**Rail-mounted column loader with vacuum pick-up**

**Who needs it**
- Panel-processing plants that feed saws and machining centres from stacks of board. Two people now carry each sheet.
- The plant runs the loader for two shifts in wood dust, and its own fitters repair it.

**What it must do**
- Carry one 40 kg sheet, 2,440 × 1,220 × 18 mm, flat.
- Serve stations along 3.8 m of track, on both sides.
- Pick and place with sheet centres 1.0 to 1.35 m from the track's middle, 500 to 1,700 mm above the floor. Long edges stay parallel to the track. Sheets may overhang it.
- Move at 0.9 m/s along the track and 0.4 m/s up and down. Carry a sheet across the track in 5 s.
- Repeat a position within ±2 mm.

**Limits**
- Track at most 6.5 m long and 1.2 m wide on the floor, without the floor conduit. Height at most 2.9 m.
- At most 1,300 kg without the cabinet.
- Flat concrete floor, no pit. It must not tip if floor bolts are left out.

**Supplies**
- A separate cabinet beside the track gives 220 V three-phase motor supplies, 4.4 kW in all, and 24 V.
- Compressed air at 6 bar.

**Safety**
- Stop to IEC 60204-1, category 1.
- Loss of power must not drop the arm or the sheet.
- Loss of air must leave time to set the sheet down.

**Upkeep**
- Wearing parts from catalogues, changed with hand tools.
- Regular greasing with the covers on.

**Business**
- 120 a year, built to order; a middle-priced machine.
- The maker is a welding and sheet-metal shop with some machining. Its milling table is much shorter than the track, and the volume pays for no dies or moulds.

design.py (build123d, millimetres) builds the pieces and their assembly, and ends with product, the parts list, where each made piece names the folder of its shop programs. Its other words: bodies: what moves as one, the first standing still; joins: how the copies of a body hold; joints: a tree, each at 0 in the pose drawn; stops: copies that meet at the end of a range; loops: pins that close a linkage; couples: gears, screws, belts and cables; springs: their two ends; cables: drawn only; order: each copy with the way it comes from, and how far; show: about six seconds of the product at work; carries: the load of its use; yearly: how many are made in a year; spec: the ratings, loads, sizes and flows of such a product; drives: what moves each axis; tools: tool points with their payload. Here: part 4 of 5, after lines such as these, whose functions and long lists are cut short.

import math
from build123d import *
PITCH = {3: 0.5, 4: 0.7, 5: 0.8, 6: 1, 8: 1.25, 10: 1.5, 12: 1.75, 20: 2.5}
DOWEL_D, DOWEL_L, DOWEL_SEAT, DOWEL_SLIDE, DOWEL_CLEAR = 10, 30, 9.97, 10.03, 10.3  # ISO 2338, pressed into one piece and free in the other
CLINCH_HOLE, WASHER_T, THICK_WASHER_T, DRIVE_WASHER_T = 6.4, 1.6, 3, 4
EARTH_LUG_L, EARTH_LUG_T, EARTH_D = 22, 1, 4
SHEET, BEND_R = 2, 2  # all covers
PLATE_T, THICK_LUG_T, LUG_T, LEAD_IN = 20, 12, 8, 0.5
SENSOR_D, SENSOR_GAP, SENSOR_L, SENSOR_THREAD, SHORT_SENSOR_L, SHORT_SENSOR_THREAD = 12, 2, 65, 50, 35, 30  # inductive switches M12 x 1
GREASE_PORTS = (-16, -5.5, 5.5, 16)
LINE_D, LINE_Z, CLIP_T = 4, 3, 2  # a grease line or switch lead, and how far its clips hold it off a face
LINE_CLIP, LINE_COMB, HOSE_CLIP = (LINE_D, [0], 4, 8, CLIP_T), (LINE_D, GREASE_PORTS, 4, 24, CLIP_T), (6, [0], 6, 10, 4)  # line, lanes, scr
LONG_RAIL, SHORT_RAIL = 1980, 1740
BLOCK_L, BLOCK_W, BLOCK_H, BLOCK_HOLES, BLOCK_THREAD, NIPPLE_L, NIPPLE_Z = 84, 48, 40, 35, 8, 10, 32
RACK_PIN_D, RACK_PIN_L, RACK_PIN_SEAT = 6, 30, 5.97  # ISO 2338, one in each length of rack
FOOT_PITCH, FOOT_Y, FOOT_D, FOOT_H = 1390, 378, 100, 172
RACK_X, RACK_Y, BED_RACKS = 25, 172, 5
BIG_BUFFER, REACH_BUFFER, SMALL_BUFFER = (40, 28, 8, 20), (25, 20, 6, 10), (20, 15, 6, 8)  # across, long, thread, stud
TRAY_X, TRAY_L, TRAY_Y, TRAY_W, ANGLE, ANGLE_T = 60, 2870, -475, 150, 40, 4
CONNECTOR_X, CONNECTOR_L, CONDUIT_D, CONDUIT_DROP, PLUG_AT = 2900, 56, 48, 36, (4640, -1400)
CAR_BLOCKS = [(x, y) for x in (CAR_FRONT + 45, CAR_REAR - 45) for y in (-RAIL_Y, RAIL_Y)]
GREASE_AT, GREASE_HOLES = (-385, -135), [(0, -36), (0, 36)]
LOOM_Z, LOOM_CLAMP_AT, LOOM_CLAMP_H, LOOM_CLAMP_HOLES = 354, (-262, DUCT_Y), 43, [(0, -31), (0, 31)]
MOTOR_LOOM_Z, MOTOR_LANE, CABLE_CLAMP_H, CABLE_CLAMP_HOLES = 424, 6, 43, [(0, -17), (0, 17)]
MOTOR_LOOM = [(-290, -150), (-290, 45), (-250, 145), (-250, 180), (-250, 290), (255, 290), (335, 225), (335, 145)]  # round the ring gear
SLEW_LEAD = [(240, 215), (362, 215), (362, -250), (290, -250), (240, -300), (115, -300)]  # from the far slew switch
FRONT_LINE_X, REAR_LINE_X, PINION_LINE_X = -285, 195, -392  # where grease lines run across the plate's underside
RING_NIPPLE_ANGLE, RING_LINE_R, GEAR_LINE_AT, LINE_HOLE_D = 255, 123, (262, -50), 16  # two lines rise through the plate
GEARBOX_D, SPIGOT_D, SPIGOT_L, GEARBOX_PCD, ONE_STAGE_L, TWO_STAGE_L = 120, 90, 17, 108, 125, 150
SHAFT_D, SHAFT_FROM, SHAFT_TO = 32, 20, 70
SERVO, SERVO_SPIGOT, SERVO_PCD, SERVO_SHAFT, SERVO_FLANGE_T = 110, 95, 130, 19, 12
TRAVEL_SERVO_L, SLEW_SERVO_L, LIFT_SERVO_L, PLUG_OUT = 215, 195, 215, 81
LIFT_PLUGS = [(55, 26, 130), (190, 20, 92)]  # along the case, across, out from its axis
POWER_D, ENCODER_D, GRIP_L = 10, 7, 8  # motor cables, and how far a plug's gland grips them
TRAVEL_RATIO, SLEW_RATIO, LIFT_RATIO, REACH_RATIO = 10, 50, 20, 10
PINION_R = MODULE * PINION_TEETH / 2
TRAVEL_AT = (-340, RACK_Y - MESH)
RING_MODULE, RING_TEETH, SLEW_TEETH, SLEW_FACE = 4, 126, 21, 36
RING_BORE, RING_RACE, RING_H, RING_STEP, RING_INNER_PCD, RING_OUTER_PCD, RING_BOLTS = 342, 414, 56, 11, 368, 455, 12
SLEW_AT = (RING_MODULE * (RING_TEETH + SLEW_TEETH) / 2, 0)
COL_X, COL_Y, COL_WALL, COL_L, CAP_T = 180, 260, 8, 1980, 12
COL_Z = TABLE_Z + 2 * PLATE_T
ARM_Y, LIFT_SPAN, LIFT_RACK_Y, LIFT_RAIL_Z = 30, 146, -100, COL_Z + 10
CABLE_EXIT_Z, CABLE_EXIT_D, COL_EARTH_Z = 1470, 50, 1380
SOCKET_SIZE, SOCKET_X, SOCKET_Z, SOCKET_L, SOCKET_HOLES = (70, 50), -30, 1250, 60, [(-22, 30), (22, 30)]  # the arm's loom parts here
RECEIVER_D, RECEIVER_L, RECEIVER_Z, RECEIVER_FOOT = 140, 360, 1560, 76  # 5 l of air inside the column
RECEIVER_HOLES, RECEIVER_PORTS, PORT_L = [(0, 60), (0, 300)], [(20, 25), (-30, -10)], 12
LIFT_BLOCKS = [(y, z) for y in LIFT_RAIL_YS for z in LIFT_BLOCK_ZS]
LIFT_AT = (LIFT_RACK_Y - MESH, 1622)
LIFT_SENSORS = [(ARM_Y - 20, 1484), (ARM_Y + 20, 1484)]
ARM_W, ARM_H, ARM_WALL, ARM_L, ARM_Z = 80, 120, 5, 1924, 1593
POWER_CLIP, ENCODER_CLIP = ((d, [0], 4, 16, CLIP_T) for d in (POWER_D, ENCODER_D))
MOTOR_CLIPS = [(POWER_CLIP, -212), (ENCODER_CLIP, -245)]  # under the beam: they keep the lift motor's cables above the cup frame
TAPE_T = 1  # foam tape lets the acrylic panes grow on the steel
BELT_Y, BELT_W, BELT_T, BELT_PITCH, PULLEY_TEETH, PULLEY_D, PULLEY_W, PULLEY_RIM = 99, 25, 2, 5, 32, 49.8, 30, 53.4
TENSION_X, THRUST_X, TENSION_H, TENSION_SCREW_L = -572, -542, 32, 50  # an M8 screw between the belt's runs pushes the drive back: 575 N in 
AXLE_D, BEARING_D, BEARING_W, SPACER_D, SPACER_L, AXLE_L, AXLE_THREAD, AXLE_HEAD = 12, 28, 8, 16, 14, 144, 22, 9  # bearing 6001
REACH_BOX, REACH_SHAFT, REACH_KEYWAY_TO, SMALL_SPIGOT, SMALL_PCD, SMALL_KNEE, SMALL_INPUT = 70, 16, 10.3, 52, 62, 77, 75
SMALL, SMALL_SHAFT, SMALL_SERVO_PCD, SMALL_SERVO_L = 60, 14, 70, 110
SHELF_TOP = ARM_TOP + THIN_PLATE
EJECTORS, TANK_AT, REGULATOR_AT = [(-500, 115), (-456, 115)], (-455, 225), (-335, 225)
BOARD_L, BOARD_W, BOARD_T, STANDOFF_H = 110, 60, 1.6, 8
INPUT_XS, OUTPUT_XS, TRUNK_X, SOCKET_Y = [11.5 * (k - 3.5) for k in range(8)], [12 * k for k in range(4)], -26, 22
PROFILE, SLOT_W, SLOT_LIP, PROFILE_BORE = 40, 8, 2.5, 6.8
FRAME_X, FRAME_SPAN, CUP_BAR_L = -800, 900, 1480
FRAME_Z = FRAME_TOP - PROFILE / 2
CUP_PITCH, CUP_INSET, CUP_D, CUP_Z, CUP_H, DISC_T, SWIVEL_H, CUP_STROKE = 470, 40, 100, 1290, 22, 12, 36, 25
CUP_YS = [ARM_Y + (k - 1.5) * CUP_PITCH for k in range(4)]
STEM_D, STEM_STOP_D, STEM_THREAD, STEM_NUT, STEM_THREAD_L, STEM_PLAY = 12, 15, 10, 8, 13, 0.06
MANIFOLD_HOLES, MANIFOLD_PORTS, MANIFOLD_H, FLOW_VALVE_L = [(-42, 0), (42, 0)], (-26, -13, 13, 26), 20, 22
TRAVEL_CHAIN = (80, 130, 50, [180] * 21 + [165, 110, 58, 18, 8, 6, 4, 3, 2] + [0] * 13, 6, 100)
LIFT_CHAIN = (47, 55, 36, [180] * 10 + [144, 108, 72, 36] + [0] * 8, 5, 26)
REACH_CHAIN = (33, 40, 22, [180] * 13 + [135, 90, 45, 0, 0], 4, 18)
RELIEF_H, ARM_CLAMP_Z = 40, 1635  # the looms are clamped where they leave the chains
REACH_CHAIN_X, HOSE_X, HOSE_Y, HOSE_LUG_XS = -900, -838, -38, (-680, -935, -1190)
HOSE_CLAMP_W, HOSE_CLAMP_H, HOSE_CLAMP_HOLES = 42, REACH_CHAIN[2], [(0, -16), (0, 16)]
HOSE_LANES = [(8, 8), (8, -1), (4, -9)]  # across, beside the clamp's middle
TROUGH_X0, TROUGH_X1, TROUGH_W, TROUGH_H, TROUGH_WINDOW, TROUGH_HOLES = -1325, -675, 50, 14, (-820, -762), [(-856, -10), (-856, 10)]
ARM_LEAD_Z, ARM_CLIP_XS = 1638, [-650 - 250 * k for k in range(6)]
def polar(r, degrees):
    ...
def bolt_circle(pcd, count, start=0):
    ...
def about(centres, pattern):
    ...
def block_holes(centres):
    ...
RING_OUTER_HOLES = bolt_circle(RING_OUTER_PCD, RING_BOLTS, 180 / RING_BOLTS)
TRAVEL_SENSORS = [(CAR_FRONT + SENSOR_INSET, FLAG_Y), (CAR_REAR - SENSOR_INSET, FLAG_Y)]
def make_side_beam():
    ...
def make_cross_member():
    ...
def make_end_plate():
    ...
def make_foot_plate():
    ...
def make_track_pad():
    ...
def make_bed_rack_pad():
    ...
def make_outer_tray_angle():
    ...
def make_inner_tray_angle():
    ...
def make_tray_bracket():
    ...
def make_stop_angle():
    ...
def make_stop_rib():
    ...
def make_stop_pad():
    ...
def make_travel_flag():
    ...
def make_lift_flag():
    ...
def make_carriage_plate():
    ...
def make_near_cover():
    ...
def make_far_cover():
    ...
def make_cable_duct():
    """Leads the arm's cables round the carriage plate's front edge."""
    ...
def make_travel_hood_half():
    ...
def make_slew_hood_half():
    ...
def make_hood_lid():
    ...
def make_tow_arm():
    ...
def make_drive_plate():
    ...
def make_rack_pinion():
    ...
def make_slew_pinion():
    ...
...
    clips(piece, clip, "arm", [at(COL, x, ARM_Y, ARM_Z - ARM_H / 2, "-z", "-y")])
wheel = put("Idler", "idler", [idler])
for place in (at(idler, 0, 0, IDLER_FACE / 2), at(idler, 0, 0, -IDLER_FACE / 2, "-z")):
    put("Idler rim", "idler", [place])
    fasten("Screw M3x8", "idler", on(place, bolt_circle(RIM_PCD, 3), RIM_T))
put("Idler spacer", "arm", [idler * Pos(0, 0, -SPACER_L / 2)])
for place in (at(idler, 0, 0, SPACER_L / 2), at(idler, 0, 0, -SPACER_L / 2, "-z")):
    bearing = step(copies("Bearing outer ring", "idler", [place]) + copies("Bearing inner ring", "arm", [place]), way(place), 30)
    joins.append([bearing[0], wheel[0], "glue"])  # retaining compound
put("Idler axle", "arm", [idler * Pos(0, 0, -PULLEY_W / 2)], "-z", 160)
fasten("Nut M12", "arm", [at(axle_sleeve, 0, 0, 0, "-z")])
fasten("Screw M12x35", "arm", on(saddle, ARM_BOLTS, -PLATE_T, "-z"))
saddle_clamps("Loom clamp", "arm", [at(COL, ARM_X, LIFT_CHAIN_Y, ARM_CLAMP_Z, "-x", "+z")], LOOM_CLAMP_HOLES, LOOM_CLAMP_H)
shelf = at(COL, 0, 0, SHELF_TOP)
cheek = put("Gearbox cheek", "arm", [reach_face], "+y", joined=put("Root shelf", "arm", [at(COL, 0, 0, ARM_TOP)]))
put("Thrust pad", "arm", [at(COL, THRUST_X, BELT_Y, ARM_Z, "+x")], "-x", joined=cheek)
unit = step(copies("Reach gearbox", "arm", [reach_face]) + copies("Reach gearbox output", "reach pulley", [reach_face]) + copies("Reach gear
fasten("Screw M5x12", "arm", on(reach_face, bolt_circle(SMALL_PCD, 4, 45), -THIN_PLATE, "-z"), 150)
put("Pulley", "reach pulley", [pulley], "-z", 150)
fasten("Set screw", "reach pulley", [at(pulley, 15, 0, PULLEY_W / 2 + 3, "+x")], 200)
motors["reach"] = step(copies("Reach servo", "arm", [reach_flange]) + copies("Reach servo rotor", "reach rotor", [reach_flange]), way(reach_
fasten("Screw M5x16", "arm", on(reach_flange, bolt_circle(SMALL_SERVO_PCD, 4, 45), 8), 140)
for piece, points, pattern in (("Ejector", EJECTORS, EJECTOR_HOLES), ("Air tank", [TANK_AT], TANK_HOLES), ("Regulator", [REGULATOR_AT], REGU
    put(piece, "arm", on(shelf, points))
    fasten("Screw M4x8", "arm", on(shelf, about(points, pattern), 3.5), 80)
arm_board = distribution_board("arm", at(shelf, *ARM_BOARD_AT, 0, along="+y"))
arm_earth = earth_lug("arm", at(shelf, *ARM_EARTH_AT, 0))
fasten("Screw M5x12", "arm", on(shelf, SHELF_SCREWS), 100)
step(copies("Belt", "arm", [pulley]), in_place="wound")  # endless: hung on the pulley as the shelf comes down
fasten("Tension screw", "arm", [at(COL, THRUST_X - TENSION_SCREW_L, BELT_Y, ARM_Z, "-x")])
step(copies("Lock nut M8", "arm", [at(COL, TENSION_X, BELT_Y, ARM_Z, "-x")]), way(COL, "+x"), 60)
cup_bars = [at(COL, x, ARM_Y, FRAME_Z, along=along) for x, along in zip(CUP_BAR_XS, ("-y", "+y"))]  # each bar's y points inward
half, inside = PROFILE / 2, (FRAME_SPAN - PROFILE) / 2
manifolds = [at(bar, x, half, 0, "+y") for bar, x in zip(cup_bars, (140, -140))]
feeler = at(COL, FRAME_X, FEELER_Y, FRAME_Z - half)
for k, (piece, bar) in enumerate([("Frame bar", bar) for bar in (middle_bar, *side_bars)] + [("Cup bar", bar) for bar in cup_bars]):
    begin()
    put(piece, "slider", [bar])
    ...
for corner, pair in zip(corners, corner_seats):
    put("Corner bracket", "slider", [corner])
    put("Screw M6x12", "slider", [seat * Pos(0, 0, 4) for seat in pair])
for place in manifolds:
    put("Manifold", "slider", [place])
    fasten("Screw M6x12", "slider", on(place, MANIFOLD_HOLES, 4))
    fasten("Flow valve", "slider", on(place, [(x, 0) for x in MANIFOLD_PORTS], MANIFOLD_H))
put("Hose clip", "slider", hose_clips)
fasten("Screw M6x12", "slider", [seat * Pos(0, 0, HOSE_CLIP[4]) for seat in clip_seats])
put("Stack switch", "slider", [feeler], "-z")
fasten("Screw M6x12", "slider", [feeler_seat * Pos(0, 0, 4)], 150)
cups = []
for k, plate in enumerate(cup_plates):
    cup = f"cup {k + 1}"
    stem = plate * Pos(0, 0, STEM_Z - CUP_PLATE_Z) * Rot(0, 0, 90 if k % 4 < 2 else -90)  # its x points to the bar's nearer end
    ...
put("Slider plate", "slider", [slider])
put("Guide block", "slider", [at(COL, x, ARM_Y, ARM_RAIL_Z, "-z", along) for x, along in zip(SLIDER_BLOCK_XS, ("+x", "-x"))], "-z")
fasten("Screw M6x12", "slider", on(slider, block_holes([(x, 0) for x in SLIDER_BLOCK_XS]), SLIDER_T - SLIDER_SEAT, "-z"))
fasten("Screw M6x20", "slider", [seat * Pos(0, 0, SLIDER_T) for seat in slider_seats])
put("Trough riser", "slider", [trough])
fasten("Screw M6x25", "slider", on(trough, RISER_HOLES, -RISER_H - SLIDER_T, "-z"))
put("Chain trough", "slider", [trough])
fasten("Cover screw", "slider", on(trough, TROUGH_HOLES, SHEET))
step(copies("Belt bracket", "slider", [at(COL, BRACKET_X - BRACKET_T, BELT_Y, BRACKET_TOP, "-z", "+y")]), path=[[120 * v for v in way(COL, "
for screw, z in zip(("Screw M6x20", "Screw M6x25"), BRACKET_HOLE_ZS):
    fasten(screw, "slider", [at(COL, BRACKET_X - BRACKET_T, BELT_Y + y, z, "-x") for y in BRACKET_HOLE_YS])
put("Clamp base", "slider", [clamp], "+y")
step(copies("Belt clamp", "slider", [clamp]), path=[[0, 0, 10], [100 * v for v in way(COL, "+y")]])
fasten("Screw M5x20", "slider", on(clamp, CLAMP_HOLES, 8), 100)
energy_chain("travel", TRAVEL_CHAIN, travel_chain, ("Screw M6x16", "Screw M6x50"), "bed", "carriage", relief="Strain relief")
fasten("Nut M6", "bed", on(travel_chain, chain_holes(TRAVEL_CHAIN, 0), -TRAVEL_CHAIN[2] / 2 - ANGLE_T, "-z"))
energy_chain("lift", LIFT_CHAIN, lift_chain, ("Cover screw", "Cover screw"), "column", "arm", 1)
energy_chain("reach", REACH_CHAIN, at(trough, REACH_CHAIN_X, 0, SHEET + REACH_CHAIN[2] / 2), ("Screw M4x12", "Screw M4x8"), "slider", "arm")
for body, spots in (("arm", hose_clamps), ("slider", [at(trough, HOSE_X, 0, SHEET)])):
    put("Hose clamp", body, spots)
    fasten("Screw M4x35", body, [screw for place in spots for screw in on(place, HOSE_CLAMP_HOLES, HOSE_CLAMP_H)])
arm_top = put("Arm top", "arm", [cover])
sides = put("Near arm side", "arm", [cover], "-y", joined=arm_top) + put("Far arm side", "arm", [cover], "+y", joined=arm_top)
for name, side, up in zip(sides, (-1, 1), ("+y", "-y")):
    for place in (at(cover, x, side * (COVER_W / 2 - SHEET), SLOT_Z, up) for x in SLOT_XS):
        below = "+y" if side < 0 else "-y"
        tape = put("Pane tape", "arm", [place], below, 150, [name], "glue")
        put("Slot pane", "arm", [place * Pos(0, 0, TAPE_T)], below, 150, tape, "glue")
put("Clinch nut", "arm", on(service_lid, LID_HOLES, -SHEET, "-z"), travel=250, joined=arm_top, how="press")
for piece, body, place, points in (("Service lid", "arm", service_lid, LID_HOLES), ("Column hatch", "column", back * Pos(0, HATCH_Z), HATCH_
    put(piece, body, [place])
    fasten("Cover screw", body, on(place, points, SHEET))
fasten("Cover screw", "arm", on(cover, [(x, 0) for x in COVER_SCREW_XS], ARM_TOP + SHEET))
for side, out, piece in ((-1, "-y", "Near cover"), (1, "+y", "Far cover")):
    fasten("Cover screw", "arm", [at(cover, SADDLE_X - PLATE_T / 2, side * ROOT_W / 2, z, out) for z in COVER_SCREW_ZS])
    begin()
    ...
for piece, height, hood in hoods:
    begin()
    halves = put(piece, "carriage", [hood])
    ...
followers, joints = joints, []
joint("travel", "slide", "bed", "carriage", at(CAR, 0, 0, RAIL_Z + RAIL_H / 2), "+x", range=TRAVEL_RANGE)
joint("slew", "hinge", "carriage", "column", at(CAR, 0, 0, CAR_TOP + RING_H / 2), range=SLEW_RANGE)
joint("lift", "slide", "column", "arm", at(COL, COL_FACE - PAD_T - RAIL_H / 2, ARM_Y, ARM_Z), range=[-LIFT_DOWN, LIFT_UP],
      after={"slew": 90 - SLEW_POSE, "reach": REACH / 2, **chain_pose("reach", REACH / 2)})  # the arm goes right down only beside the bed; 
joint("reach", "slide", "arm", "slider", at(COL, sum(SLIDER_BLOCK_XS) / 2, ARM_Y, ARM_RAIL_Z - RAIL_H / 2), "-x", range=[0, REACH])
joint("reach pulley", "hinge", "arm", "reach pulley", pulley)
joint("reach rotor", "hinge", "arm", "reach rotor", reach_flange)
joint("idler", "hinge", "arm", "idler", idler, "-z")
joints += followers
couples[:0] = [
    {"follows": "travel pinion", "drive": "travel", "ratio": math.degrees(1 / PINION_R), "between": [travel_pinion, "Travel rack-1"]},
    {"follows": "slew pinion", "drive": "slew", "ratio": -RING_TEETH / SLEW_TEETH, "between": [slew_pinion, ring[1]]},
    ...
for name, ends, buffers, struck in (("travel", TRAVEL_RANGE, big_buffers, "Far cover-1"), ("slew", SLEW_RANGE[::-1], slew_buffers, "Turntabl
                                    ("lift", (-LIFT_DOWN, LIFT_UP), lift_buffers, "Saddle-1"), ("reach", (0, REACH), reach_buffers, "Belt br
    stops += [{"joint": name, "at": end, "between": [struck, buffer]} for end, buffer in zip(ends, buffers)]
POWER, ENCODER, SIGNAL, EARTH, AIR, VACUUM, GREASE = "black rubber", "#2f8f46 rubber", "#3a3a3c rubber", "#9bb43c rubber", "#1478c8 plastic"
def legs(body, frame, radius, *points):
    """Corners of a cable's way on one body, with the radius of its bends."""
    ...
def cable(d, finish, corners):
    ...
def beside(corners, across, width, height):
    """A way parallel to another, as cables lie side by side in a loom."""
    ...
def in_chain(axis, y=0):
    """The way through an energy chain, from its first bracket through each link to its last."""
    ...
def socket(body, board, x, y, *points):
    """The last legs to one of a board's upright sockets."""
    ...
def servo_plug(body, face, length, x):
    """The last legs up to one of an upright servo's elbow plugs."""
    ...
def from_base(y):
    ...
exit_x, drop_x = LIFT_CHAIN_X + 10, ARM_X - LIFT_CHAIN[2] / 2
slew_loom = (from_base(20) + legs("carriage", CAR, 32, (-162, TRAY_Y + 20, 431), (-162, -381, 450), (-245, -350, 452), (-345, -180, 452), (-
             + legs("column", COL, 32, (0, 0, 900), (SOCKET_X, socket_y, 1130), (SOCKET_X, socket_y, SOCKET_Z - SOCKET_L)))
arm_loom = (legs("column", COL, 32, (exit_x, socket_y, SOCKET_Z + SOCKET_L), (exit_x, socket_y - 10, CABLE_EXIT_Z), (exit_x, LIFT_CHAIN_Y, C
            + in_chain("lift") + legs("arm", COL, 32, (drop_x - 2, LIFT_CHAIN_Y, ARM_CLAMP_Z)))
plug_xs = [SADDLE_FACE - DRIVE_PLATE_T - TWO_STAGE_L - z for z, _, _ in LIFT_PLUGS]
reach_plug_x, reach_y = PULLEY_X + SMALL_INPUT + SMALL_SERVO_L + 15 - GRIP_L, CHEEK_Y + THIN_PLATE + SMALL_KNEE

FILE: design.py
power_way, encoder_way = ([(x, y, ARM_Z - ARM_H / 2 - clip[0] / 2 - 1) for y in (ARM_Y + ARM_W / 2, ARM_Y, out)] for (clip, x), out in zip(MOTOR_CLIPS, (-45, -30)))
for d, colour, lane, low, tail in (
    (POWER_D, POWER, (-11, -5), power_way[0][2], legs("arm", COL, 31, *power_way, (plug_xs[0], -70, 1545), (plug_xs[0], -70, 1795), (plug_xs[0], LIFT_AT[0], 1795), (plug_xs[0], LIFT_AT[0], LIFT_AT[1] + LIFT_PLUGS[0][2] - GRIP_L))),
    (ENCODER_D, ENCODER, (-11, 5), encoder_way[0][2], legs("arm", COL, 22, *encoder_way, (plug_xs[1], -70, ARM_Z), (plug_xs[1], -70, 1742), (plug_xs[1], LIFT_AT[0], 1742), (plug_xs[1], LIFT_AT[0], LIFT_AT[1] + LIFT_PLUGS[1][2] - GRIP_L))),
    (7, POWER, (0, -5), ARM_Z, legs("arm", COL, 22, (-270, reach_y - 11, ARM_Z), (reach_plug_x, reach_y - 11, ARM_Z))),
    (ENCODER_D, ENCODER, (11, 4), ARM_Z, legs("arm", COL, 22, (-270, reach_y + 11, ARM_Z), (reach_plug_x, reach_y + 11, ARM_Z))),
    (7, SIGNAL, (0, 5), 1605, legs("arm", COL, 22, (-275, 125, 1605), (-275, 125, 1710)) + legs("arm", arm_board, 22, (TRUNK_X, -SOCKET_Y, 43), (TRUNK_X, -SOCKET_Y, 5))),
    (10, AIR, (11, -5), 1570, legs("arm", COL, 31, (-260, 245, 1570), (-260, REGULATOR_AT[1], SHELF_TOP + 27), (REGULATOR_AT[0] + 28, REGULATOR_AT[1], SHELF_TOP + 27))),
):
    cable(d, colour, beside(slew_loom, AXES["+y"], *lane))
    run = beside(arm_loom, AXES["+y"], *lane)
    if colour == AIR:  # by way of the receiver
        inlet, outlet = RECEIVER_PORTS
        cable(d, AIR, [run[0], ("column", run[0][1] + Vector(0, 0, 30), 32)] + legs("column", receiver, 32, (*inlet, -100), (*inlet, -PORT_L)))
        run = legs("column", receiver, 32, (*outlet, -PORT_L), (*outlet, run[1][1].Z - RECEIVER_Z)) + run[1:]
    cable(d, colour, run + [("arm", Vector(run[-1][1].X, run[-1][1].Y, low), 3.1 * d)] + tail)

# The carriage's loom; the four motor cables go on through clamps, clear of the ring gear
car_loom = from_base(-20) + legs("carriage", CAR, 32, (-115, TRAY_Y - 20, 431), (-115, -420, 428), (-186, -368, 428))
motor_loom = legs("carriage", CAR, 32, *[(x, y, MOTOR_LOOM_Z) for x, y in MOTOR_LOOM])
for d, colour, x, level, to_travel, to_slew in ((POWER_D, POWER, -14, 1, (11, -5), (0, -5)), (ENCODER_D, ENCODER, 14, -1, (11, 5), (0, 5))):
    outer, inner = (beside(motor_loom, AXES["+x"], side * MOTOR_LANE, level * MOTOR_LANE) for side in (-1, 1))
    cable(d, colour, beside(car_loom, AXES["+y"], *to_travel) + outer[:4] + legs("carriage", CAR, 3.1 * d, (-256, 215, 432 + 5 * level), (x / 2 + TRAVEL_AT[0], 215, 432 - 4 * level))
          + servo_plug("carriage", travel_face, ONE_STAGE_L + TRAVEL_SERVO_L, x))
    cable(d, colour, beside(car_loom, AXES["+y"], *to_slew) + inner + legs("carriage", CAR, 3.1 * d, (SLEW_AT[0] + x / 2, PLUG_OUT, MOTOR_LOOM_Z + level * MOTOR_LANE))
          + servo_plug("carriage", slew_face, TWO_STAGE_L + SLEW_SERVO_L, x))
cable(7, SIGNAL, beside(car_loom, AXES["+y"], -11, -5) + legs("carriage", CAR, 22, (-195, -295, 445)) + legs("carriage", car_board, 22, (TRUNK_X, -SOCKET_Y, 43), (TRUNK_X, -SOCKET_Y, 5)))

# Earth leads, so that no guide or bearing has to carry a fault's current
into_lug = lambda body, lug: legs(body, lug, 12, (EARTH_LUG_L + 23, 0, 3), (EARTH_LUG_L, 0, 3))
cable(EARTH_D, EARTH, legs("bed", bed_earth, 12, (45, -6, 35), (45, 30, 35), (45, 30, 3)) + into_lug("bed", bed_earth))
cable(EARTH_D, EARTH, beside(car_loom, AXES["+y"], -11, 5) + legs("carriage", CAR, 12, (-190, -290, 423)) + into_lug("carriage", car_earth))
earth_lanes = lambda loom: [[(body, p, min(radius, 20)) for body, p, radius in beside(loom, AXES["+y"], lane, 0)] for lane in (-18, 18)]
to_column, to_arm = earth_lanes(arm_loom)
for run in earth_lanes(slew_loom):
    cable(EARTH_D, EARTH, run)
cable(EARTH_D, EARTH, to_column[:2] + legs("column", COL, 12, (exit_x, 146, CABLE_EXIT_Z + 19), (exit_x + 40, 146, CABLE_EXIT_Z)) + into_lug("column", column_earth))
cable(EARTH_D, EARTH, to_arm + [("arm", to_arm[-1][1] - Vector(0, 0, 34), 12)] + into_lug("arm", arm_earth))

# Switches and valves
cable(4, SIGNAL, legs("carriage", travel_switches[0], 13, (0, 0, SENSOR_L), (0, 0, 104)) + socket("carriage", car_board, INPUT_XS[0], SOCKET_Y, (-120, SOCKET_Y, 36)))
cable(4, SIGNAL, legs("carriage", travel_switches[1], 13, (0, 0, SENSOR_L), (0, 0, 100)) + socket("carriage", car_board, INPUT_XS[7], SOCKET_Y))
for place, run, k in zip(slew_switches, ([(120, -268)], SLEW_LEAD), (6, 5)):  # both stay on top of the plate
    cable(LINE_D, SIGNAL, legs("carriage", place, 13, (0, 0, SHORT_SENSOR_L), *[(0, y, RING_H - SENSOR_GAP - LINE_Z) for y in (0, 28)])
          + legs("carriage", deck, 13, *[(x, y, LINE_Z) for x, y in run], (*run[-1], 45)) + socket("carriage", car_board, INPUT_XS[k], SOCKET_Y))
wall_y = ARM_Y - ARM_W / 2 - LINE_Z
for place, run, k in zip(reach_switches, ([(-600, wall_y, 1585), (-400, wall_y, 1630)], [(-1960, wall_y, ARM_LEAD_Z), (-410, wall_y, ARM_LEAD_Z)]), (7, 6)):
    cable(LINE_D, SIGNAL, legs("arm", place, 13, (0, 0, SHORT_SENSOR_L), (0, 0, 55)) + legs("arm", COL, 13, *run, (run[-1][0], wall_y, 1710), (run[-1][0] + 8, 135, 1710))
          + socket("arm", arm_board, INPUT_XS[k], SOCKET_Y))
for place, k in zip(lift_switches, (0, 1)):
    cable(4, SIGNAL, legs("arm", place, 13, (0, 0, SENSOR_L), (0, 0, 125)) + legs("arm", COL, 13, (-290, 84 + 8 * k, 1500), (-290, 84 + 8 * k, 1700)) + socket("arm", arm_board, INPUT_XS[k], SOCKET_Y))
for k, place in enumerate(on(shelf, EJECTORS)):
    cable(4, SIGNAL, legs("arm", place, 12, (0, -23, 44), (0, -23, 59)) + legs("arm", arm_board, 13, (INPUT_XS[2 + k], SOCKET_Y, 49), (INPUT_XS[2 + k], SOCKET_Y, 5)))
    for n in (k, k + 2):
        cable(3, SIGNAL, legs("arm", place, 10, (0, 10 + 8 * n, 46), (0, 10 + 8 * n, 59)) + legs("arm", arm_board, 13, (OUTPUT_XS[n], -SOCKET_Y, 45), (OUTPUT_XS[n], -SOCKET_Y, 5)))
    cable(8, AIR, legs("arm", shelf, 0, (EJECTORS[k][0], TANK_AT[1] - 34, 22)) + legs("arm", place, 0, (0, 52, 22)))
cable(3, SIGNAL, legs("arm", shelf * Pos(*REGULATOR_AT), 10, (-13, -14, 40), (-13, -14, 54)) + socket("arm", arm_board, INPUT_XS[5], SOCKET_Y))
cable(10, AIR, legs("arm", shelf, 0, (REGULATOR_AT[0] - 28, REGULATOR_AT[1], 27), (TANK_AT[0] + 72, TANK_AT[1], 27)))


# Through the reach chain and the trough's window to the cup frame
def to_slider(y):
    low, drop = SHEET + HOSE_CLAMP_H / 2, FRAME_X + 30 + 1.5 * y
    return (legs("arm", trough, 26, *[(x, y, low + reach_rise) for x in (-640, *HOSE_LUG_XS)]) + in_chain("reach", y)[::-1]
            + legs("slider", trough, 26, (HOSE_X, y, low), (TROUGH_WINDOW[0] + 6, y, low), (drop, y, -27), (drop, -55, -27)))


for k, (place, (d, y)) in enumerate(zip(on(shelf, EJECTORS), HOSE_LANES)):
    turn = legs("slider", COL, 26, (FRAME_X + 30 + 1.5 * y, -180 + 5 * y, 1520))
    cable(d, AIR, legs("arm", place, 26, (0, -58, 22), (0, HOSE_Y + y - EJECTORS[k][1], 22)) + to_slider(y) + turn + legs("slider", manifolds[1 - k], 26, (0, -30, 280), (0, 0, 110), (0, 0, MANIFOLD_H + 8)))
d, y = HOSE_LANES[-1]
cable(d, SIGNAL, socket("arm", arm_board, INPUT_XS[4], SOCKET_Y, (0, 55, 36))[::-1] + legs("arm", COL, 13, (-420, HOSE_Y + y, 1690)) + to_slider(y)
      + legs("slider", feeler, 13, (-45, 0, 60), (-45, 0, -30), (-15, 0, -30)))
# The circuits cross: each manifold feeds the outer cups of its own bar and the inner cups of the other, so that either holds the sheet level alone
for k, cup in enumerate(cups):
    bar, out, along = k // 4, -1 if k % 4 < 2 else 1, CUP_YS[k % 4] - ARM_Y
    if k % 4 in (0, 3):
        source, port = bar, MANIFOLD_PORTS[k % 4]
        run = legs("slider", cup_bars[bar], 19, (out * 330, 85, -32), (along - out * 150, 85, -32), (along + out * 15, 62, -30))
    else:
        source, port = 1 - bar, -MANIFOLD_PORTS[k % 4]
        under = [(out * (FRAME_SPAN / 2 - HOSE_CLIP[3]), y, -half - HOSE_CLIP[0] / 2 - 1) for y in (FRAME_SPAN - 115, 130)]
        run = legs("slider", cup_bars[source], 19, (-out * 370, 115, under[0][2])) + legs("slider", cup_bars[bar], 19, *under)
    cable(6, VACUUM, legs("slider", manifolds[source], 19, (port, 0, MANIFOLD_H + FLOW_VALVE_L), (port, 0, 75 if source == bar else 95)) + run
          + legs(f"cup {k + 1}", cup, 36, (84, 0, 105), (84, 0, DISC_T + 8), (38, 0, DISC_T + 8)))

# Grease lines, clipped to the plates: to the blocks, the slewing ring's race and the three meshes
nipple = [(BLOCK_L / 2 + NIPPLE_L + 8, 0, NIPPLE_Z), (BLOCK_L / 2 + NIPPLE_L, 0, NIPPLE_Z)]


def under_carriage(side, port, *points):
    """From an outlet on the distributor's rear (1) or front (-1), and along the plate's underside."""
    turn = -36 if abs(port) > 10 else -42
    start = [(26, port, 8), (42, port, LINE_Z)] if side > 0 else [(turn, port, 8), (turn, GREASE_AT[1] - points[0][1], 8), (-21, GREASE_AT[1] - points[0][1], 8)]
    return legs("carriage", car_grease, 13, (18 * side, port, 8), *start) + legs("carriage", belly, 13, *[(x, y, -LINE_Z) for x, y in points])


for block, (x, y) in zip(car_blocks, CAR_BLOCKS):
    port = GREASE_PORTS[-1 if y < 0 else 1 if x > 0 else 0]
    line_x, first_y = (REAR_LINE_X, GREASE_AT[1] - port) if x > 0 else (FRONT_LINE_X, GREASE_AT[1] - 4 * port)
    cable(LINE_D, GREASE, under_carriage(1 if x > 0 else -1, port, (line_x, first_y), (line_x, y)) + legs("carriage", block, 13, *nipple))
cable(LINE_D, GREASE, under_carriage(-1, GREASE_PORTS[1], (PINION_LINE_X, -64), (PINION_LINE_X, RACK_Y - 22)) + legs("carriage", belly, 0, (PINION_LINE_X, RACK_Y - 10, -8)))
ring_line = [(*polar(r, RING_NIPPLE_ANGLE), RING_H / 2) for r in (RING_LINE_R, RING_BORE / 2 - NIPPLE_L)]
cable(LINE_D, GREASE, under_carriage(1, GREASE_PORTS[0], ring_line[0][:2]) + legs("carriage", deck, 13, *ring_line))
cable(LINE_D, GREASE, under_carriage(1, GREASE_PORTS[2], (215, GREASE_AT[1] - GREASE_PORTS[2]), (215, GEAR_LINE_AT[1]), GEAR_LINE_AT) + legs("carriage", deck, 13, (*GEAR_LINE_AT, 30), (259, -40, 40)))
for block, (y, z) in zip(lift_blocks, LIFT_BLOCKS):
    side, port = (1 if y > ARM_Y else -1), GREASE_PORTS[0 if z < ARM_Z else -1]
    cable(LINE_D, GREASE, legs("arm", lift_grease, 10, (18 * side, port, 8), (y - ARM_Y, port, 8)) + legs("arm", block, 13, nipple[1]))
cable(LINE_D, GREASE, legs("arm", lift_grease, 13, *[(x, GREASE_PORTS[2], z) for x, z in ((-18, 8), (-26, 8), (-42, LINE_Z), (-120, LINE_Z), (LIFT_RACK_Y - ARM_Y - 8, 10))]))

# The floor conduit to the cabinet, and the lifting sling that stays knotted on the column's eyes
cable(CONDUIT_D, POWER, legs("bed", connector, 150, (CONNECTOR_L, 0, -CONDUIT_DROP), (CONNECTOR_L + 35, 0, -CONDUIT_DROP))
      + legs("bed", FLOOR, 250, *[(x, y, CONDUIT_D / 2) for x, y in ((3330, -475), (4200, -475), (4950, -370), (5350, -650), (5330, -1250), (4980, -1560))])
      + legs("bed", plug, 150, (0, -160, CONDUIT_D / 2 + 6), (0, 0, CONDUIT_D / 2 + 6)))
top = at(COL, 0, 0, COL_Z + COL_L + CAP_T)
cable(26, "#a09496 fabric", legs("column", top, 20, (50, -125, 16), (25, -105, 28), (25, -45, 28), (-5, -30, 56), (-40, -20, 28), (-40, 40, 28), (-115, 45, 14), (-115, 10, -40), (-106, -8, -130)))

# ================================================================ Pieces
WHITE, GREY, BLACKENED, BRIGHT = "#ececea paint", "#606264 paint", "blackened steel", "zinc steel"
S235, DC01, ALUMINIUM = "mild steel S235", "steel DC01", "aluminium 6061-T6"
pieces = {}


def made(material, finish, *names, **words):
    pieces.update({name: {"folder": name.lower().replace(" ", "_"), "material": material, "finish": finish, **words} for name in names})


def bought(name, what, material=None, finish=None, grams=None, threads=None, **words):
    pieces[name] = {key: value for key, value in dict(bought=what, material=material, finish=finish, grams=grams, threads=threads, **words).items() if value}


def threads(d, z0, z1, points=((0, 0),), plane=Plane.XY, male=False, pitch=None):
    return [{"male": male, "d": d, "pitch": pitch or PITCH[d], "from": spot(plane.location, x, y, z0), "to": spot(plane.location, x, y, z1)} for x, y in points]


made(S235, WHITE, "Side beam", "Cross member", "End plate", "Foot plate", "Track pad", "Bed rack pad", "Stop pad", "Travel flag", "Lift flag", "Tray bracket", "Inner tray angle", "Outer tray angle",
     "Column flange", "Column", "Column cap", "Lift rail pad", "Lift rack pad", "Lift chain lug", "Stop block", "Slew stop")
made(S235, GREY, "Stop angle", "Stop rib", "Carriage plate", "Tow arm", "Turntable", "Saddle", "Arm flange", "Arm beam", "Gusset", "Arm rail pad", "Buffer lug", "Hose lug", "Axle sleeve", "Root shelf", "Gearbox cheek",
     "Arm end plate", "Tension lug", "Thrust pad", "Reach chain lug", "Switch lug")
made(S235, BLACKENED, "Drive plate", "Belt bracket", "Clamp base")
made(DC01, GREY, "Near cover", "Far cover", "Cable duct", "Arm top", "Near arm side", "Far arm side", "Service lid", "Chain trough", "Switch bracket")
made(DC01, WHITE, "Travel hood half", "Slew hood half", "Hood lid", "Column hatch")
made("case-hardening steel 16MnCr5", "steel", "Rack pinion", "Slew pinion")
made("free-cutting steel 11SMnPb30", BLACKENED, "End washer", "Drive post", "Idler spacer")
made("steel C45", BLACKENED, "Idler axle")
made(ALUMINIUM, "aluminium", "Idler", "Idler rim", "Cup plate")
made(ALUMINIUM, "black anodised aluminium", "Slider plate", "Trough riser")
made("aluminium 6063-T6", "aluminium", "Cup bar", "Frame bar")
made("brass C360", "brass", "Stem bush")
made("stainless steel 303", "stainless steel", "Cup stem")
made("stainless steel 304", "stainless steel", "Stem spring")
made("PA12", "white plastic", "Pinion guard", "Bore liner", "Board cover")
made("acrylic", "#f5dc28 plastic", "Slot pane")
made("FR4", "green plastic", "Distribution board")
pieces["Carriage plate"]["threads"] = threads(SENSOR_D, 0, PLATE_T, TRAVEL_SENSORS, pitch=1)
pieces["Switch lug"]["threads"] = threads(SENSOR_D, -LUG_T, 0, pitch=1)
pieces["Saddle"]["threads"] = threads(SENSOR_D, 0, PLATE_T, LIFT_SENSORS, pitch=1)

bought("Long rail", "profile rail HGR25 x 1980", "steel", "#77797c steel", 6350)
bought("Short rail", "profile rail HGR25 x 1740", "steel", "#77797c steel", 5580)
bought("Rail cap", "rail hole cap C6", "acetal (POM)", "#2f7f5a plastic")
bought("Guide block", "ball guide block HGH25CA", "steel", "steel", 510, threads(6, BLOCK_H, BLOCK_H - BLOCK_THREAD, block_holes([(0, 0)])))
for name, count in (("Travel rack", BED_RACKS), ("Lift rack", 2)):
    bought(name, f"hardened rack, module 2, 24 x 24, {count} lengths of 160 teeth", "steel", BLACKENED, 4050 * count)
SLEWING_RING = "sealed four-point ball slewing ring 414 x 56, hardened outer gear module 4 x 126"
bought("Slewing inner ring", SLEWING_RING, "steel", "steel", 14500)
bought("Slewing gear ring", SLEWING_RING, "steel", "steel", 20000, threads(10, RING_H, RING_H - 20, RING_OUTER_HOLES))
for axis, length, ratio, grams in (("Travel", ONE_STAGE_L, TRAVEL_RATIO, 5000), ("Slew", TWO_STAGE_L, SLEW_RATIO, 6200), ("Lift", TWO_STAGE_L, LIFT_RATIO, 6200)):
    what = f"planetary gearbox size 120, {ratio}:1"
    bought(axis + " gearbox", what, "steel", "aluminium", grams, threads(8, 0, 16, bolt_circle(GEARBOX_PCD, 4, 45)) + threads(8, length, length - 16, bolt_circle(SERVO_PCD, 4, 45)))
    bought(axis + " gearbox output", what, "steel", "steel", 1900, threads(12, -SHAFT_TO, 28 - SHAFT_TO))
    bought(axis + " gearbox input", what, "steel", "steel", 520)
what = f"right-angle planetary gearbox size {REACH_BOX}, {REACH_RATIO}:1, 40 Nm, 1400 N radial"
bought("Reach gearbox", what, "aluminium", "aluminium", 1750,
       threads(5, 0, 9, bolt_circle(SMALL_PCD, 4, 45)) + threads(5, SMALL_INPUT, SMALL_INPUT - 10, about([(0, SMALL_KNEE)], bolt_circle(SMALL_SERVO_PCD, 4, 45)), Plane.YZ))
bought("Reach gearbox output", what, "steel", "steel", 350)
bought("Reach gearbox input", what, "steel", "steel", 140)
for axis, what, case, rotor in (("Travel", "110 flange 220 V 1500 W 4.8 Nm with spring-applied 24 V 8 Nm brake", 5900, 2000),
                                ("Slew", "110 flange 220 V 1000 W 3.2 Nm with spring-applied 24 V 4 Nm brake", 4900, 1600),
                                ("Lift", "110 flange 220 V 1500 W 4.8 Nm with spring-applied 24 V 8 Nm brake", 5900, 2000), ("Reach", "60 flange 220 V 400 W 1.27 Nm", 950, 330)):
    bought(axis + " servo", f"AC servo motor {what}, absolute encoder", "aluminium", "black paint", case)
    bought(axis + " servo rotor", f"AC servo motor {what}, absolute encoder", "steel", "steel", rotor)
bought("Key", "parallel key DIN 6885 A 10 x 8 x 40", "steel", "steel")
bought("Pulley", "toothed pulley HTD 5M, 32 teeth, keyed bore 16", "aluminium", "aluminium", threads=threads(4, 15, REACH_KEYWAY_TO, [(0, PULLEY_W / 2 + 3)], Plane.YZ))
bought("Belt", "steel-cord toothed belt HTD 5M, 25 wide", "rubber", "black rubber")
bought("Belt clamp", "toothed clamp plate HTD 5M, 25 wide", "aluminium", "aluminium")
bought("Bearing outer ring", "BEARING 6001")
bought("Bearing inner ring", "BEARING 6001")
for axis, (chain, _, _) in chains.items():
    for part in ("link", "pin bracket", "bore bracket"):
        bought(f"{axis.capitalize()} chain {part}", f"energy chain {part} {chain[1]} x {chain[2]}, pitch {chain[0]}", "PA6-GF30", "black plastic")
bought("Levelling foot", "levelling foot M20, pad 100", "steel", BRIGHT, 1100, threads(20, FOOT_H, 34, male=True))
for name, (d, length, thread, stud) in (("Travel buffer", BIG_BUFFER), ("Slew buffer", BIG_BUFFER), ("Reach buffer", REACH_BUFFER), ("Small buffer", SMALL_BUFFER)):
    bought(name, f"polyurethane buffer {d} x {length} with stud M{thread}", "TPU", "#c8b830 rubber" if d > 30 else "black rubber", threads=threads(thread, 0, -stud, male=True))
bought("Lifting eye", "eye bolt DIN 580 M12", "steel", "#55565a steel", threads=threads(12, 0, -20, male=True))
bought("Grommet", "rubber grommet 50", "rubber", "black rubber")
bought("Edge grommet", "clip-on edge grommet for 2 mm sheet", "PVC", "#505254 plastic")
what = "heavy-duty modular connector with latched, keyed plug and gland, 16 A power, signal and air inserts"
bought("Column socket", what, "PA6-GF30", "black plastic", 220, threads(6, -SOCKET_SIZE[1] / 2, 10 - SOCKET_SIZE[1] / 2, SOCKET_HOLES, Plane.XZ))
bought("Column plug", what, "PA6-GF30", "black plastic", 240)
bought("Input entry", "split grommet strip for eight 4 mm leads, with blanks", "rubber NBR", "black rubber")
bought("Trunk entry", "split grommet strip for one 7 mm and four 3 mm leads, with blanks", "rubber NBR", "black rubber")
bought("Base connector", "heavy-duty modular connector, keyed, 16 A power, signal and air inserts", "PA6-GF30", "black plastic", 420)
bought("Cabinet plug", "heavy-duty modular plug, keyed, 16 A", "PA6-GF30", "black plastic", 450)
for name, length, thread, grams in (("Proximity switch", SENSOR_L, SENSOR_THREAD, 45), ("Short switch", SHORT_SENSOR_L, SHORT_SENSOR_THREAD, 25)):
    bought(name, f"inductive proximity switch M12, {length} long, flush, range 4 mm, 24 V PNP, normally closed", "brass", "nickel", grams, threads(SENSOR_D, 0, thread, male=True, pitch=1))
bought("Grease distributor", "eight-way grease distributor, spare outlets plugged", "brass", "brass", 220)
bought("Ejector", "vacuum ejector 70 l/min with 24 V 1 W suction (normally open) and release valves, check valve, suction filter, silencer and air-saving vacuum switch", "PA6-GF30", "#d0d2d4 plastic", 140)
bought("Air tank", "air reservoir 0.2 l, 16 bar, with check valve", "aluminium", "aluminium", 330)
bought("Air receiver", "air reservoir 5 l, 16 bar, with check valve", "aluminium", "aluminium", 1900, threads(8, RECEIVER_FOOT, RECEIVER_FOOT - 14, RECEIVER_HOLES, Plane.YZ))
bought("Regulator", "pressure regulator G1/4, 6 bar, with 24 V pressure switch", "aluminium", "#303234 paint", 170)
bought("Manifold", "vacuum manifold, one 8 mm push-in and four M5 ports", "aluminium", "aluminium", 70, threads(5, MANIFOLD_H, MANIFOLD_H - 7, [(x, 0) for x in MANIFOLD_PORTS]))
bought("Flow valve", "self-closing vacuum flow valve M5, 6 mm push-in", "brass", "nickel", 10, threads(5, 0, -5, male=True))
bought("Loom clamp", "saddle clamp for a cable bundle, 46 wide", "PP", "black plastic")
bought("Cable clamp", "saddle clamp for a cable bundle, 24 wide", "PP", "black plastic")
bought("Strain relief", "strain relief clamp for an energy chain, 86 wide", "PP", "black plastic")
bought("Line clip", "screw-on clip for a 4 mm line", "PA6", "black plastic")
bought("Line comb", "screw-on clip for four 4 mm lines", "PA6", "black plastic")
bought("Hose clip", "screw-on clip for a 6 mm line", "PA6", "black plastic")
bought("Power clip", f"screw-on clip for a {POWER_D} mm cable", "PA6", "black plastic")
bought("Encoder clip", f"screw-on clip for a {ENCODER_D} mm cable", "PA6", "black plastic")
bought("Pane tape", f"double-sided foam mounting tape, {TAPE_T} thick", "foam", "black rubber")
bought("Earth lug", "crimp ring terminal M4, 4 mm2", "copper", "tin")
bought("Thick washer", "thick washer DIN 7349 6.4", "steel", BRIGHT)
bought("Drive washer", "thick washer DIN 7349 8.4", "steel", BRIGHT)
bought("Hose clamp", "split hose clamp for 8, 8 and 4 mm", "PP", "black plastic")
bought("Stack switch", "roller-lever limit switch ME-8108, 24 V", "PA6-GF30", "#3c6496 plastic", 130)
bought("Suction cup", "flat suction cup 100 with cleats, backing disc and side port", "rubber NBR", "black rubber")
bought("Cup disc", "flat suction cup 100 with cleats, backing disc and side port", "aluminium", "aluminium", threads=threads(10, DISC_T, DISC_T - 9))
bought("Cup swivel", "ball swivel for suction cups, M10", "brass", "brass", threads=threads(10, 0, -7, male=True) + threads(STEM_THREAD, SWIVEL_H, SWIVEL_H - 16))
bought("Corner bracket", "die-cast corner bracket for 40 profile", "aluminium", "aluminium")
bought("Slot nut", "slot nut M6 for slot 8", "steel", BRIGHT, threads=threads(6, -1, -9))

bought("Standoff", "hexagon standoff M3 x 8", "brass", "brass", threads=threads(3, 0, -4.5, male=True) + threads(3, STANDOFF_H, 2))
for name, what in {"Cover screw": "ISO7380 M5x10", "Foot nut": "ISO4035 M20", "Bush nut": "ISO4035 M20x1.5", "Switch nut": "ISO4035 M12x1", "Nut M12": "ISO7040 M12", "Nut M8": "ISO7040 M8",
                   "Nut M6": "ISO7040 M6", "Washer M8": "ISO7089 M8", "Clinch nut": "CLINCH M5", "Dowel": "ISO2338 10x30", "Rack pin": "ISO2338 6x30",
                   "Tension screw": f"ISO4017 M8x{TENSION_SCREW_L}", "Lock nut M8": "ISO4035 M8", "Set screw": "ISO4026 M4x5"}.items():
    bought(name, what, finish=BRIGHT)
for name in places:
    if name.startswith("Screw M"):
        bought(name, name.replace("Screw", "ISO4762"), finish=BLACKENED)


def placed(name, piece):
    return [place * piece for place in places[name]]


if __name__ == "__main__":
    assembly = Compound(children=[
        *placed("Side beam", make_side_beam()),  # Side beam
        *placed("Stop pad", make_stop_pad()),  # Stop pad
        *placed("Cross member", make_cross_member()),  # Cross member
        *placed("End plate", make_end_plate()),  # End plate
        *placed("Foot plate", make_foot_plate()),  # Foot plate
        *placed("Track pad", make_track_pad()),  # Track pad
        *placed("Bed rack pad", make_bed_rack_pad()),  # Bed rack pad
        *placed("Travel flag", make_travel_flag()),  # Travel flag
        *placed("Tray bracket", make_tray_bracket()),  # Tray bracket
        *placed("Inner tray angle", make_inner_tray_angle()),  # Inner tray angle
        *placed("Outer tray angle", make_outer_tray_angle()),  # Outer tray angle
        *placed("Levelling foot", make_levelling_foot()),  # Levelling foot
        *placed("Foot nut", make_nut(20, 30, 10)),  # Foot nut
        *placed("Long rail", make_rail(LONG_RAIL)),  # Long rail
        *placed("Screw M6x20", make_cap_screw(6, 20)),  # Screw M6x20
        *placed("Short rail", make_rail(SHORT_RAIL)),  # Short rail
        *placed("Rail cap", make_rail_cap()),  # Rail cap
        *placed("Travel rack", make_rack(BED_RACKS)),  # Travel rack
        *placed("Rack pin", make_pin(RACK_PIN_D, 0, RACK_PIN_L)),  # Rack pin
        *placed("Screw M6x25", make_cap_screw(6, 25)),  # Screw M6x25
        *placed("Base connector", make_base_connector()),  # Base connector
        *placed("Cabinet plug", make_cabinet_plug()),  # Cabinet plug
        *placed("Screw M6x16", make_cap_screw(6, 16)),  # Screw M6x16
        *placed("Nut M6", make_nut(6, 10, 5.2, 1.8)),  # Nut M6
        *placed("Earth lug", make_earth_lug()),  # Earth lug
        *placed("Screw M4x6", make_cap_screw(4, 6)),  # Screw M4x6
        *placed("Carriage plate", make_carriage_plate()),  # Carriage plate
        *placed("Guide block", make_guide_block()),  # Guide block
        *placed("Thick washer", sleeve(17, 6.4, THICK_WASHER_T)),  # Thick washer
        *placed("Screw M6x30", make_cap_screw(6, 30)),  # Screw M6x30
        *placed("Grease distributor", make_grease_distributor()),  # Grease distributor
        *placed("Screw M5x25", make_cap_screw(5, 25)),  # Screw M5x25
        *placed("Pinion guard", make_pinion_guard()),  # Pinion guard
        *placed("Screw M5x20", make_cap_screw(5, 20)),  # Screw M5x20
        *placed("Loom clamp", make_saddle_clamp(LOOM_CLAMP_H, 46, 5, LOOM_CLAMP_HOLES)),  # Loom clamp
        *placed("Screw M5x50", make_cap_screw(5, 50)),  # Screw M5x50
        *placed("Bore liner", make_bore_liner()),  # Bore liner
        *placed("Cable clamp", make_saddle_clamp(CABLE_CLAMP_H, 24, 5, CABLE_CLAMP_HOLES)),  # Cable clamp
        *placed("Line comb", make_clip(*LINE_COMB)),  # Line comb
        *placed("Line clip", make_clip(*LINE_CLIP)),  # Line clip
        *placed("Slew stop", make_slew_stop()),  # Slew stop
        *placed("Screw M12x40", make_cap_screw(12, 40)),  # Screw M12x40
        *placed("Slew buffer", make_buffer(*BIG_BUFFER)),  # Slew buffer
        *placed("Switch bracket", make_switch_bracket()),  # Switch bracket
        *placed("Short switch", make_proximity_switch(SHORT_SENSOR_L, SHORT_SENSOR_THREAD)),  # Short switch
        *placed("Stop angle", make_stop_angle()),  # Stop angle
        *placed("Stop rib", make_stop_rib()),  # Stop rib
        *placed("Travel buffer", make_buffer(*BIG_BUFFER)),  # Travel buffer
        *placed("Nut M8", make_nut(8, 13, 6.8, 2.4)),  # Nut M8
        *placed("Screw M8x20", make_cap_screw(8, 20)),  # Screw M8x20
        *placed("Proximity switch", make_proximity_switch(SENSOR_L, SENSOR_THREAD)),  # Proximity switch
        *placed("Switch nut", make_nut(12, 18, 6)),  # Switch nut
        *placed("Travel gearbox", make_gearbox(ONE_STAGE_L)),  # Travel gearbox
        *placed("Travel gearbox output", make_gearbox_output()),  # Travel gearbox output
        *placed("Travel gearbox input", make_gearbox_input(ONE_STAGE_L)),  # Travel gearbox input
        *placed("Drive plate", make_drive_plate()),  # Drive plate
        *placed("Screw M8x25", make_cap_screw(8, 25)),  # Screw M8x25
        *placed("Key", make_key()),  # Key
        *placed("Rack pinion", make_rack_pinion()),  # Rack pinion
        *placed("End washer", make_end_washer()),  # End washer
        *placed("Screw M12x25", make_cap_screw(12, 25)),  # Screw M12x25
        *placed("Washer M8", sleeve(16, 8.4, WASHER_T)),  # Washer M8
        *placed("Drive washer", sleeve(21, 8.4, DRIVE_WASHER_T)),  # Drive washer
        *placed("Screw M8x30", make_cap_screw(8, 30)),  # Screw M8x30
        *placed("Travel servo", make_servo(TRAVEL_SERVO_L)),  # Travel servo
        *placed("Travel servo rotor", make_rotor(TRAVEL_SERVO_L)),  # Travel servo rotor
        *placed("Slewing inner ring", make_slew_inner_ring()),  # Slewing inner ring
        *placed("Slewing gear ring", make_slew_gear_ring()),  # Slewing gear ring
        *placed("Screw M10x50", make_cap_screw(10, 50)),  # Screw M10x50
        *placed("Turntable", make_turntable()),  # Turntable
        *placed("Screw M10x25", make_cap_screw(10, 25)),  # Screw M10x25
        *placed("Dowel", make_pin(DOWEL_D, 0, DOWEL_L)),  # Dowel
        *placed("Stop block", make_stop_block()),  # Stop block
        *placed("Small buffer", make_buffer(*SMALL_BUFFER)),  # Small buffer
        *placed("Screw M8x90", make_cap_screw(8, 90)),  # Screw M8x90
        *placed("Drive post", make_drive_post()),  # Drive post
        *placed("Slew gearbox", make_gearbox(TWO_STAGE_L)),  # Slew gearbox
        *placed("Slew gearbox output", make_gearbox_output()),  # Slew gearbox output
        *placed("Slew gearbox input", make_gearbox_input(TWO_STAGE_L)),  # Slew gearbox input
        *placed("Slew pinion", make_slew_pinion()),  # Slew pinion
        *placed("Screw M8x110", make_cap_screw(8, 110)),  # Screw M8x110
        *placed("Slew servo", make_servo(SLEW_SERVO_L)),  # Slew servo
        *placed("Slew servo rotor", make_rotor(SLEW_SERVO_L)),  # Slew servo rotor
        *placed("Tow arm", make_tow_arm()),  # Tow arm
        *placed("Screw M8x16", make_cap_screw(8, 16)),  # Screw M8x16
        *placed("Standoff", make_standoff()),  # Standoff
        *placed("Distribution board", make_distribution_board()),  # Distribution board
        *placed("Screw M3x6", make_cap_screw(3, 6)),  # Screw M3x6
        *placed("Board cover", make_board_cover()),  # Board cover
        *placed("Input entry", make_cable_entry([(4, x) for x in INPUT_XS])),  # Input entry
        *placed("Trunk entry", make_cable_entry([(7, TRUNK_X)] + [(3, x) for x in OUTPUT_XS])),  # Trunk entry
        *placed("Column flange", make_column_flange()),  # Column flange
        *placed("Column", make_column()),  # Column
        *placed("Column cap", make_column_cap()),  # Column cap
        *placed("Lift rail pad", make_lift_rail_pad()),  # Lift rail pad
        *placed("Lift rack pad", make_lift_rack_pad()),  # Lift rack pad
        *placed("Lift flag", make_lift_flag()),  # Lift flag
        *placed("Lift chain lug", make_lift_chain_lug()),  # Lift chain lug
        *placed("Lift rack", make_rack(2)),  # Lift rack
        *placed("Lifting eye", make_lifting_eye()),  # Lifting eye
        *placed("Grommet", make_grommet()),  # Grommet
        *placed("Air receiver", make_air_receiver()),  # Air receiver
        *placed("Column socket", make_column_socket()),  # Column socket
        *placed("Column plug", make_column_plug()),  # Column plug
        *placed("Screw M12x35", make_cap_screw(12, 35)),  # Screw M12x35
        *placed("Saddle", make_saddle()),  # Saddle
        *placed("Lift gearbox", make_gearbox(TWO_STAGE_L)),  # Lift gearbox
        *placed("Lift gearbox output", make_gearbox_output()),  # Lift gearbox output
        *placed("Lift gearbox input", make_gearbox_input(TWO_STAGE_L)),  # Lift gearbox input
        *placed("Lift servo", make_lift_servo()),  # Lift servo
        *placed("Lift servo rotor", make_rotor(LIFT_SERVO_L)),  # Lift servo rotor
        *placed("Arm flange", make_arm_flange()),  # Arm flange
        *placed("Arm beam", make_arm_beam()),  # Arm beam
        *placed("Gusset", make_gusset()),  # Gusset
        *placed("Arm rail pad", make_arm_rail_pad()),  # Arm rail pad
        *placed("Buffer lug", make_buffer_lug()),  # Buffer lug
        *placed("Hose lug", make_hose_lug()),  # Hose lug
        *placed("Arm end plate", make_arm_end_plate()),  # Arm end plate
        *placed("Tension lug", make_tension_lug()),  # Tension lug
        *placed("Reach chain lug", make_reach_chain_lug()),  # Reach chain lug
        *placed("Switch lug", make_switch_lug()),  # Switch lug
        *placed("Reach buffer", make_buffer(*REACH_BUFFER)),  # Reach buffer
        *placed("Power clip", make_clip(*POWER_CLIP)),  # Power clip
        *placed("Encoder clip", make_clip(*ENCODER_CLIP)),  # Encoder clip
        *placed("Axle sleeve", make_axle_sleeve()),  # Axle sleeve
        *placed("Idler", make_idler()),  # Idler
        *placed("Idler rim", make_idler_rim()),  # Idler rim
        *placed("Screw M3x8", make_cap_screw(3, 8)),  # Screw M3x8
        *placed("Idler spacer", make_idler_spacer()),  # Idler spacer
        *placed("Bearing outer ring", sleeve(BEARING_D, 17.2, BEARING_W)),  # Bearing outer ring
        *placed("Bearing inner ring", sleeve(17.1, AXLE_D, BEARING_W)),  # Bearing inner ring
        *placed("Idler axle", make_idler_axle()),  # Idler axle
        *placed("Nut M12", make_nut(12, 18, 10.8, 3.6)),  # Nut M12
        *placed("Root shelf", make_root_shelf()),  # Root shelf
        *placed("Gearbox cheek", make_gearbox_cheek()),  # Gearbox cheek
        *placed("Thrust pad", make_thrust_pad()),  # Thrust pad
        *placed("Reach gearbox", make_reach_gearbox()),  # Reach gearbox
        *placed("Reach gearbox output", make_reach_output()),  # Reach gearbox output
        *placed("Reach gearbox input", make_reach_input()),  # Reach gearbox input
        *placed("Screw M5x12", make_cap_screw(5, 12)),  # Screw M5x12
        *placed("Pulley", make_pulley()),  # Pulley
        *placed("Set screw", make_pin(4, -5, 0)),  # Set screw
        *placed("Reach servo", make_reach_servo()),  # Reach servo
        *placed("Reach servo rotor", make_rotor(SMALL_SERVO_L, SMALL, SMALL_SHAFT, 30, 5)),  # Reach servo rotor
        *placed("Screw M5x16", make_cap_screw(5, 16)),  # Screw M5x16
        *placed("Ejector", make_ejector()),  # Ejector
        *placed("Screw M4x8", make_cap_screw(4, 8)),  # Screw M4x8
        *placed("Air tank", make_air_tank()),  # Air tank
        *placed("Regulator", make_regulator()),  # Regulator
        *placed("Belt", make_belt()),  # Belt
        *placed("Tension screw", make_hex_screw(8, TENSION_SCREW_L, 13, 5.3)),  # Tension screw
        *placed("Lock nut M8", make_nut(8, 13, 4)),  # Lock nut M8
        *placed("Frame bar", make_frame_bar()),  # Frame bar
        *placed("Slot nut", make_slot_nut()),  # Slot nut
        *placed("Cup bar", make_cup_bar()),  # Cup bar
        *placed("Corner bracket", make_corner_bracket()),  # Corner bracket
        *placed("Screw M6x12", make_cap_screw(6, 12)),  # Screw M6x12
        *placed("Manifold", make_manifold()),  # Manifold
        *placed("Flow valve", make_flow_valve()),  # Flow valve
        *placed("Hose clip", make_clip(*HOSE_CLIP)),  # Hose clip
        *placed("Stack switch", make_stack_switch()),  # Stack switch
        *placed("Cup plate", make_cup_plate()),  # Cup plate
        *placed("Stem bush", make_stem_bush()),  # Stem bush
        *placed("Bush nut", make_nut(20, 30, 10)),  # Bush nut
        *placed("Stem spring", make_stem_spring()),  # Stem spring
        *placed("Cup stem", make_cup_stem()),  # Cup stem
        *placed("Cup swivel", make_cup_swivel()),  # Cup swivel
        *placed("Cup disc", make_cup_disc()),  # Cup disc
        *placed("Suction cup", make_suction_cup()),  # Suction cup
        *placed("Slider plate", make_slider_plate()),  # Slider plate
        *placed("Trough riser", make_trough_riser()),  # Trough riser
        *placed("Chain trough", make_chain_trough()),  # Chain trough
        *placed("Belt bracket", make_belt_bracket()),  # Belt bracket
        *placed("Clamp base", make_clamp_base()),  # Clamp base
        *placed("Belt clamp", make_belt_clamp()),  # Belt clamp
        *placed("Travel chain pin bracket", make_chain_end(TRAVEL_CHAIN, 0)),  # Travel chain pin bracket
        *placed("Travel chain bore bracket", make_chain_end(TRAVEL_CHAIN, -1)),  # Travel chain bore bracket
        *placed("Strain relief", make_saddle_clamp(RELIEF_H, 86, 6, connector_holes)),  # Strain relief
        *placed("Screw M6x50", make_cap_screw(6, 50)),  # Screw M6x50
        *placed("Travel chain link", make_chain_link(TRAVEL_CHAIN)),  # Travel chain link
        *placed("Lift chain pin bracket", make_chain_end(LIFT_CHAIN, 0, 1)),  # Lift chain pin bracket
        *placed("Screw M5x10", make_cap_screw(5, 10)),  # Screw M5x10
        *placed("Lift chain bore bracket", make_chain_end(LIFT_CHAIN, -1)),  # Lift chain bore bracket
        *placed("Lift chain link", make_chain_link(LIFT_CHAIN)),  # Lift chain link
        *placed("Reach chain pin bracket", make_chain_end(REACH_CHAIN, 0)),  # Reach chain pin bracket
        *placed("Screw M4x12", make_cap_screw(4, 12)),  # Screw M4x12
        *placed("Reach chain bore bracket", make_chain_end(REACH_CHAIN, -1)),  # Reach chain bore bracket
        *placed("Reach chain link", make_chain_link(REACH_CHAIN)),  # Reach chain link
        *placed("Hose clamp", make_hose_clamp()),  # Hose clamp
        *placed("Screw M4x35", make_cap_screw(4, 35)),  # Screw M4x35
        *placed("Arm top", make_arm_top()),  # Arm top
        *placed("Near arm side", make_near_arm_side()),  # Near arm side
        *placed("Far arm side", make_far_arm_side()),  # Far arm side
        *placed("Pane tape", make_pane_tape()),  # Pane tape
        *placed("Slot pane", make_slot_pane()),  # Slot pane
        *placed("Service lid", make_service_lid()),  # Service lid
        *placed("Column hatch", make_column_hatch()),  # Column hatch
        *placed("Cover screw", make_button_screw()),  # Cover screw
        *placed("Near cover", make_near_cover()),  # Near cover
        *placed("Cable duct", make_cable_duct()),  # Cable duct
        *placed("Edge grommet", make_edge_grommet()),  # Edge grommet
        *placed("Clinch nut", make_clinch_nut()),  # Clinch nut
        *placed("Far cover", make_far_cover()),  # Far cover
        *placed("Travel hood half", make_travel_hood_half()),  # Travel hood half
        *placed("Hood lid", make_hood_lid()),  # Hood lid
        *placed("Slew hood half", make_slew_hood_half()),  # Slew hood half
    ])

GEARBOX_EFFICIENCY = 0.93


def drive(axis, torque, gain, speed, overload=2.5, **words):
    """A servo's rated torque in N m times the gain of its gearing."""
    rated = round(torque * gain * GEARBOX_EFFICIENCY, -1)
    return {"joint": axis, "by": motors[axis], "rated": rated, "peak": overload * rated, "speed": speed, **words}


def work_cycle(*moves):
    pose, steps = dict.fromkeys((j["name"] for j in joints), 0), []
    for target, seconds in moves:
        start = dict(pose)
        count = math.ceil(max(6 * abs(target[axis] - start[axis]) / chain[0] for axis, (chain, _, _) in chains.items() if axis in target))
        for t in ((k + 1) / count for k in range(count)):
            move = {axis: round(start[axis] + (end - start[axis]) * t * t * (3 - 2 * t), 1) for axis, end in target.items()}
            for axis in (axis for axis in chains if axis in target):
                move.update(chain_pose(axis, move[axis]))
            steps.append({"move": {name: value for name, value in move.items() if value != pose[name] or t == 1}, "seconds": round(seconds / count, 4), "steady": True})
            pose.update(move)
    return steps


product = {
    "name": "Rail-mounted column loader with vacuum frame",
    "yearly": 120,

    "pieces": pieces,
    "bodies": bodies,
    "joins": joins,
    "joints": joints,
    "stops": stops,
    "couples": couples,
    "springs": springs,
    "loops": loops,
    "drives": [
        drive("travel", 4.8, TRAVEL_RATIO * 1000 / PINION_R, 900, brake=True),
        drive("slew", 3.2, SLEW_RATIO * RING_TEETH / SLEW_TEETH, 45, 1.5, brake=True),  # the gearbox sets the peak; the loaded arm is 5 times the rotor's inertia
        drive("lift", 4.8, LIFT_RATIO * 1000 / PINION_R, 400, brake=True),
        drive("reach", 1.27, REACH_RATIO * 2000 * math.pi / (PULLEY_TEETH * BELT_PITCH), 700),
    ],
    "tools": [{"on": "Frame bar-1", "at": spot(COL, FRAME_X, ARM_Y, FRAME_Z - PROFILE / 2), "payload_kg": 40}],
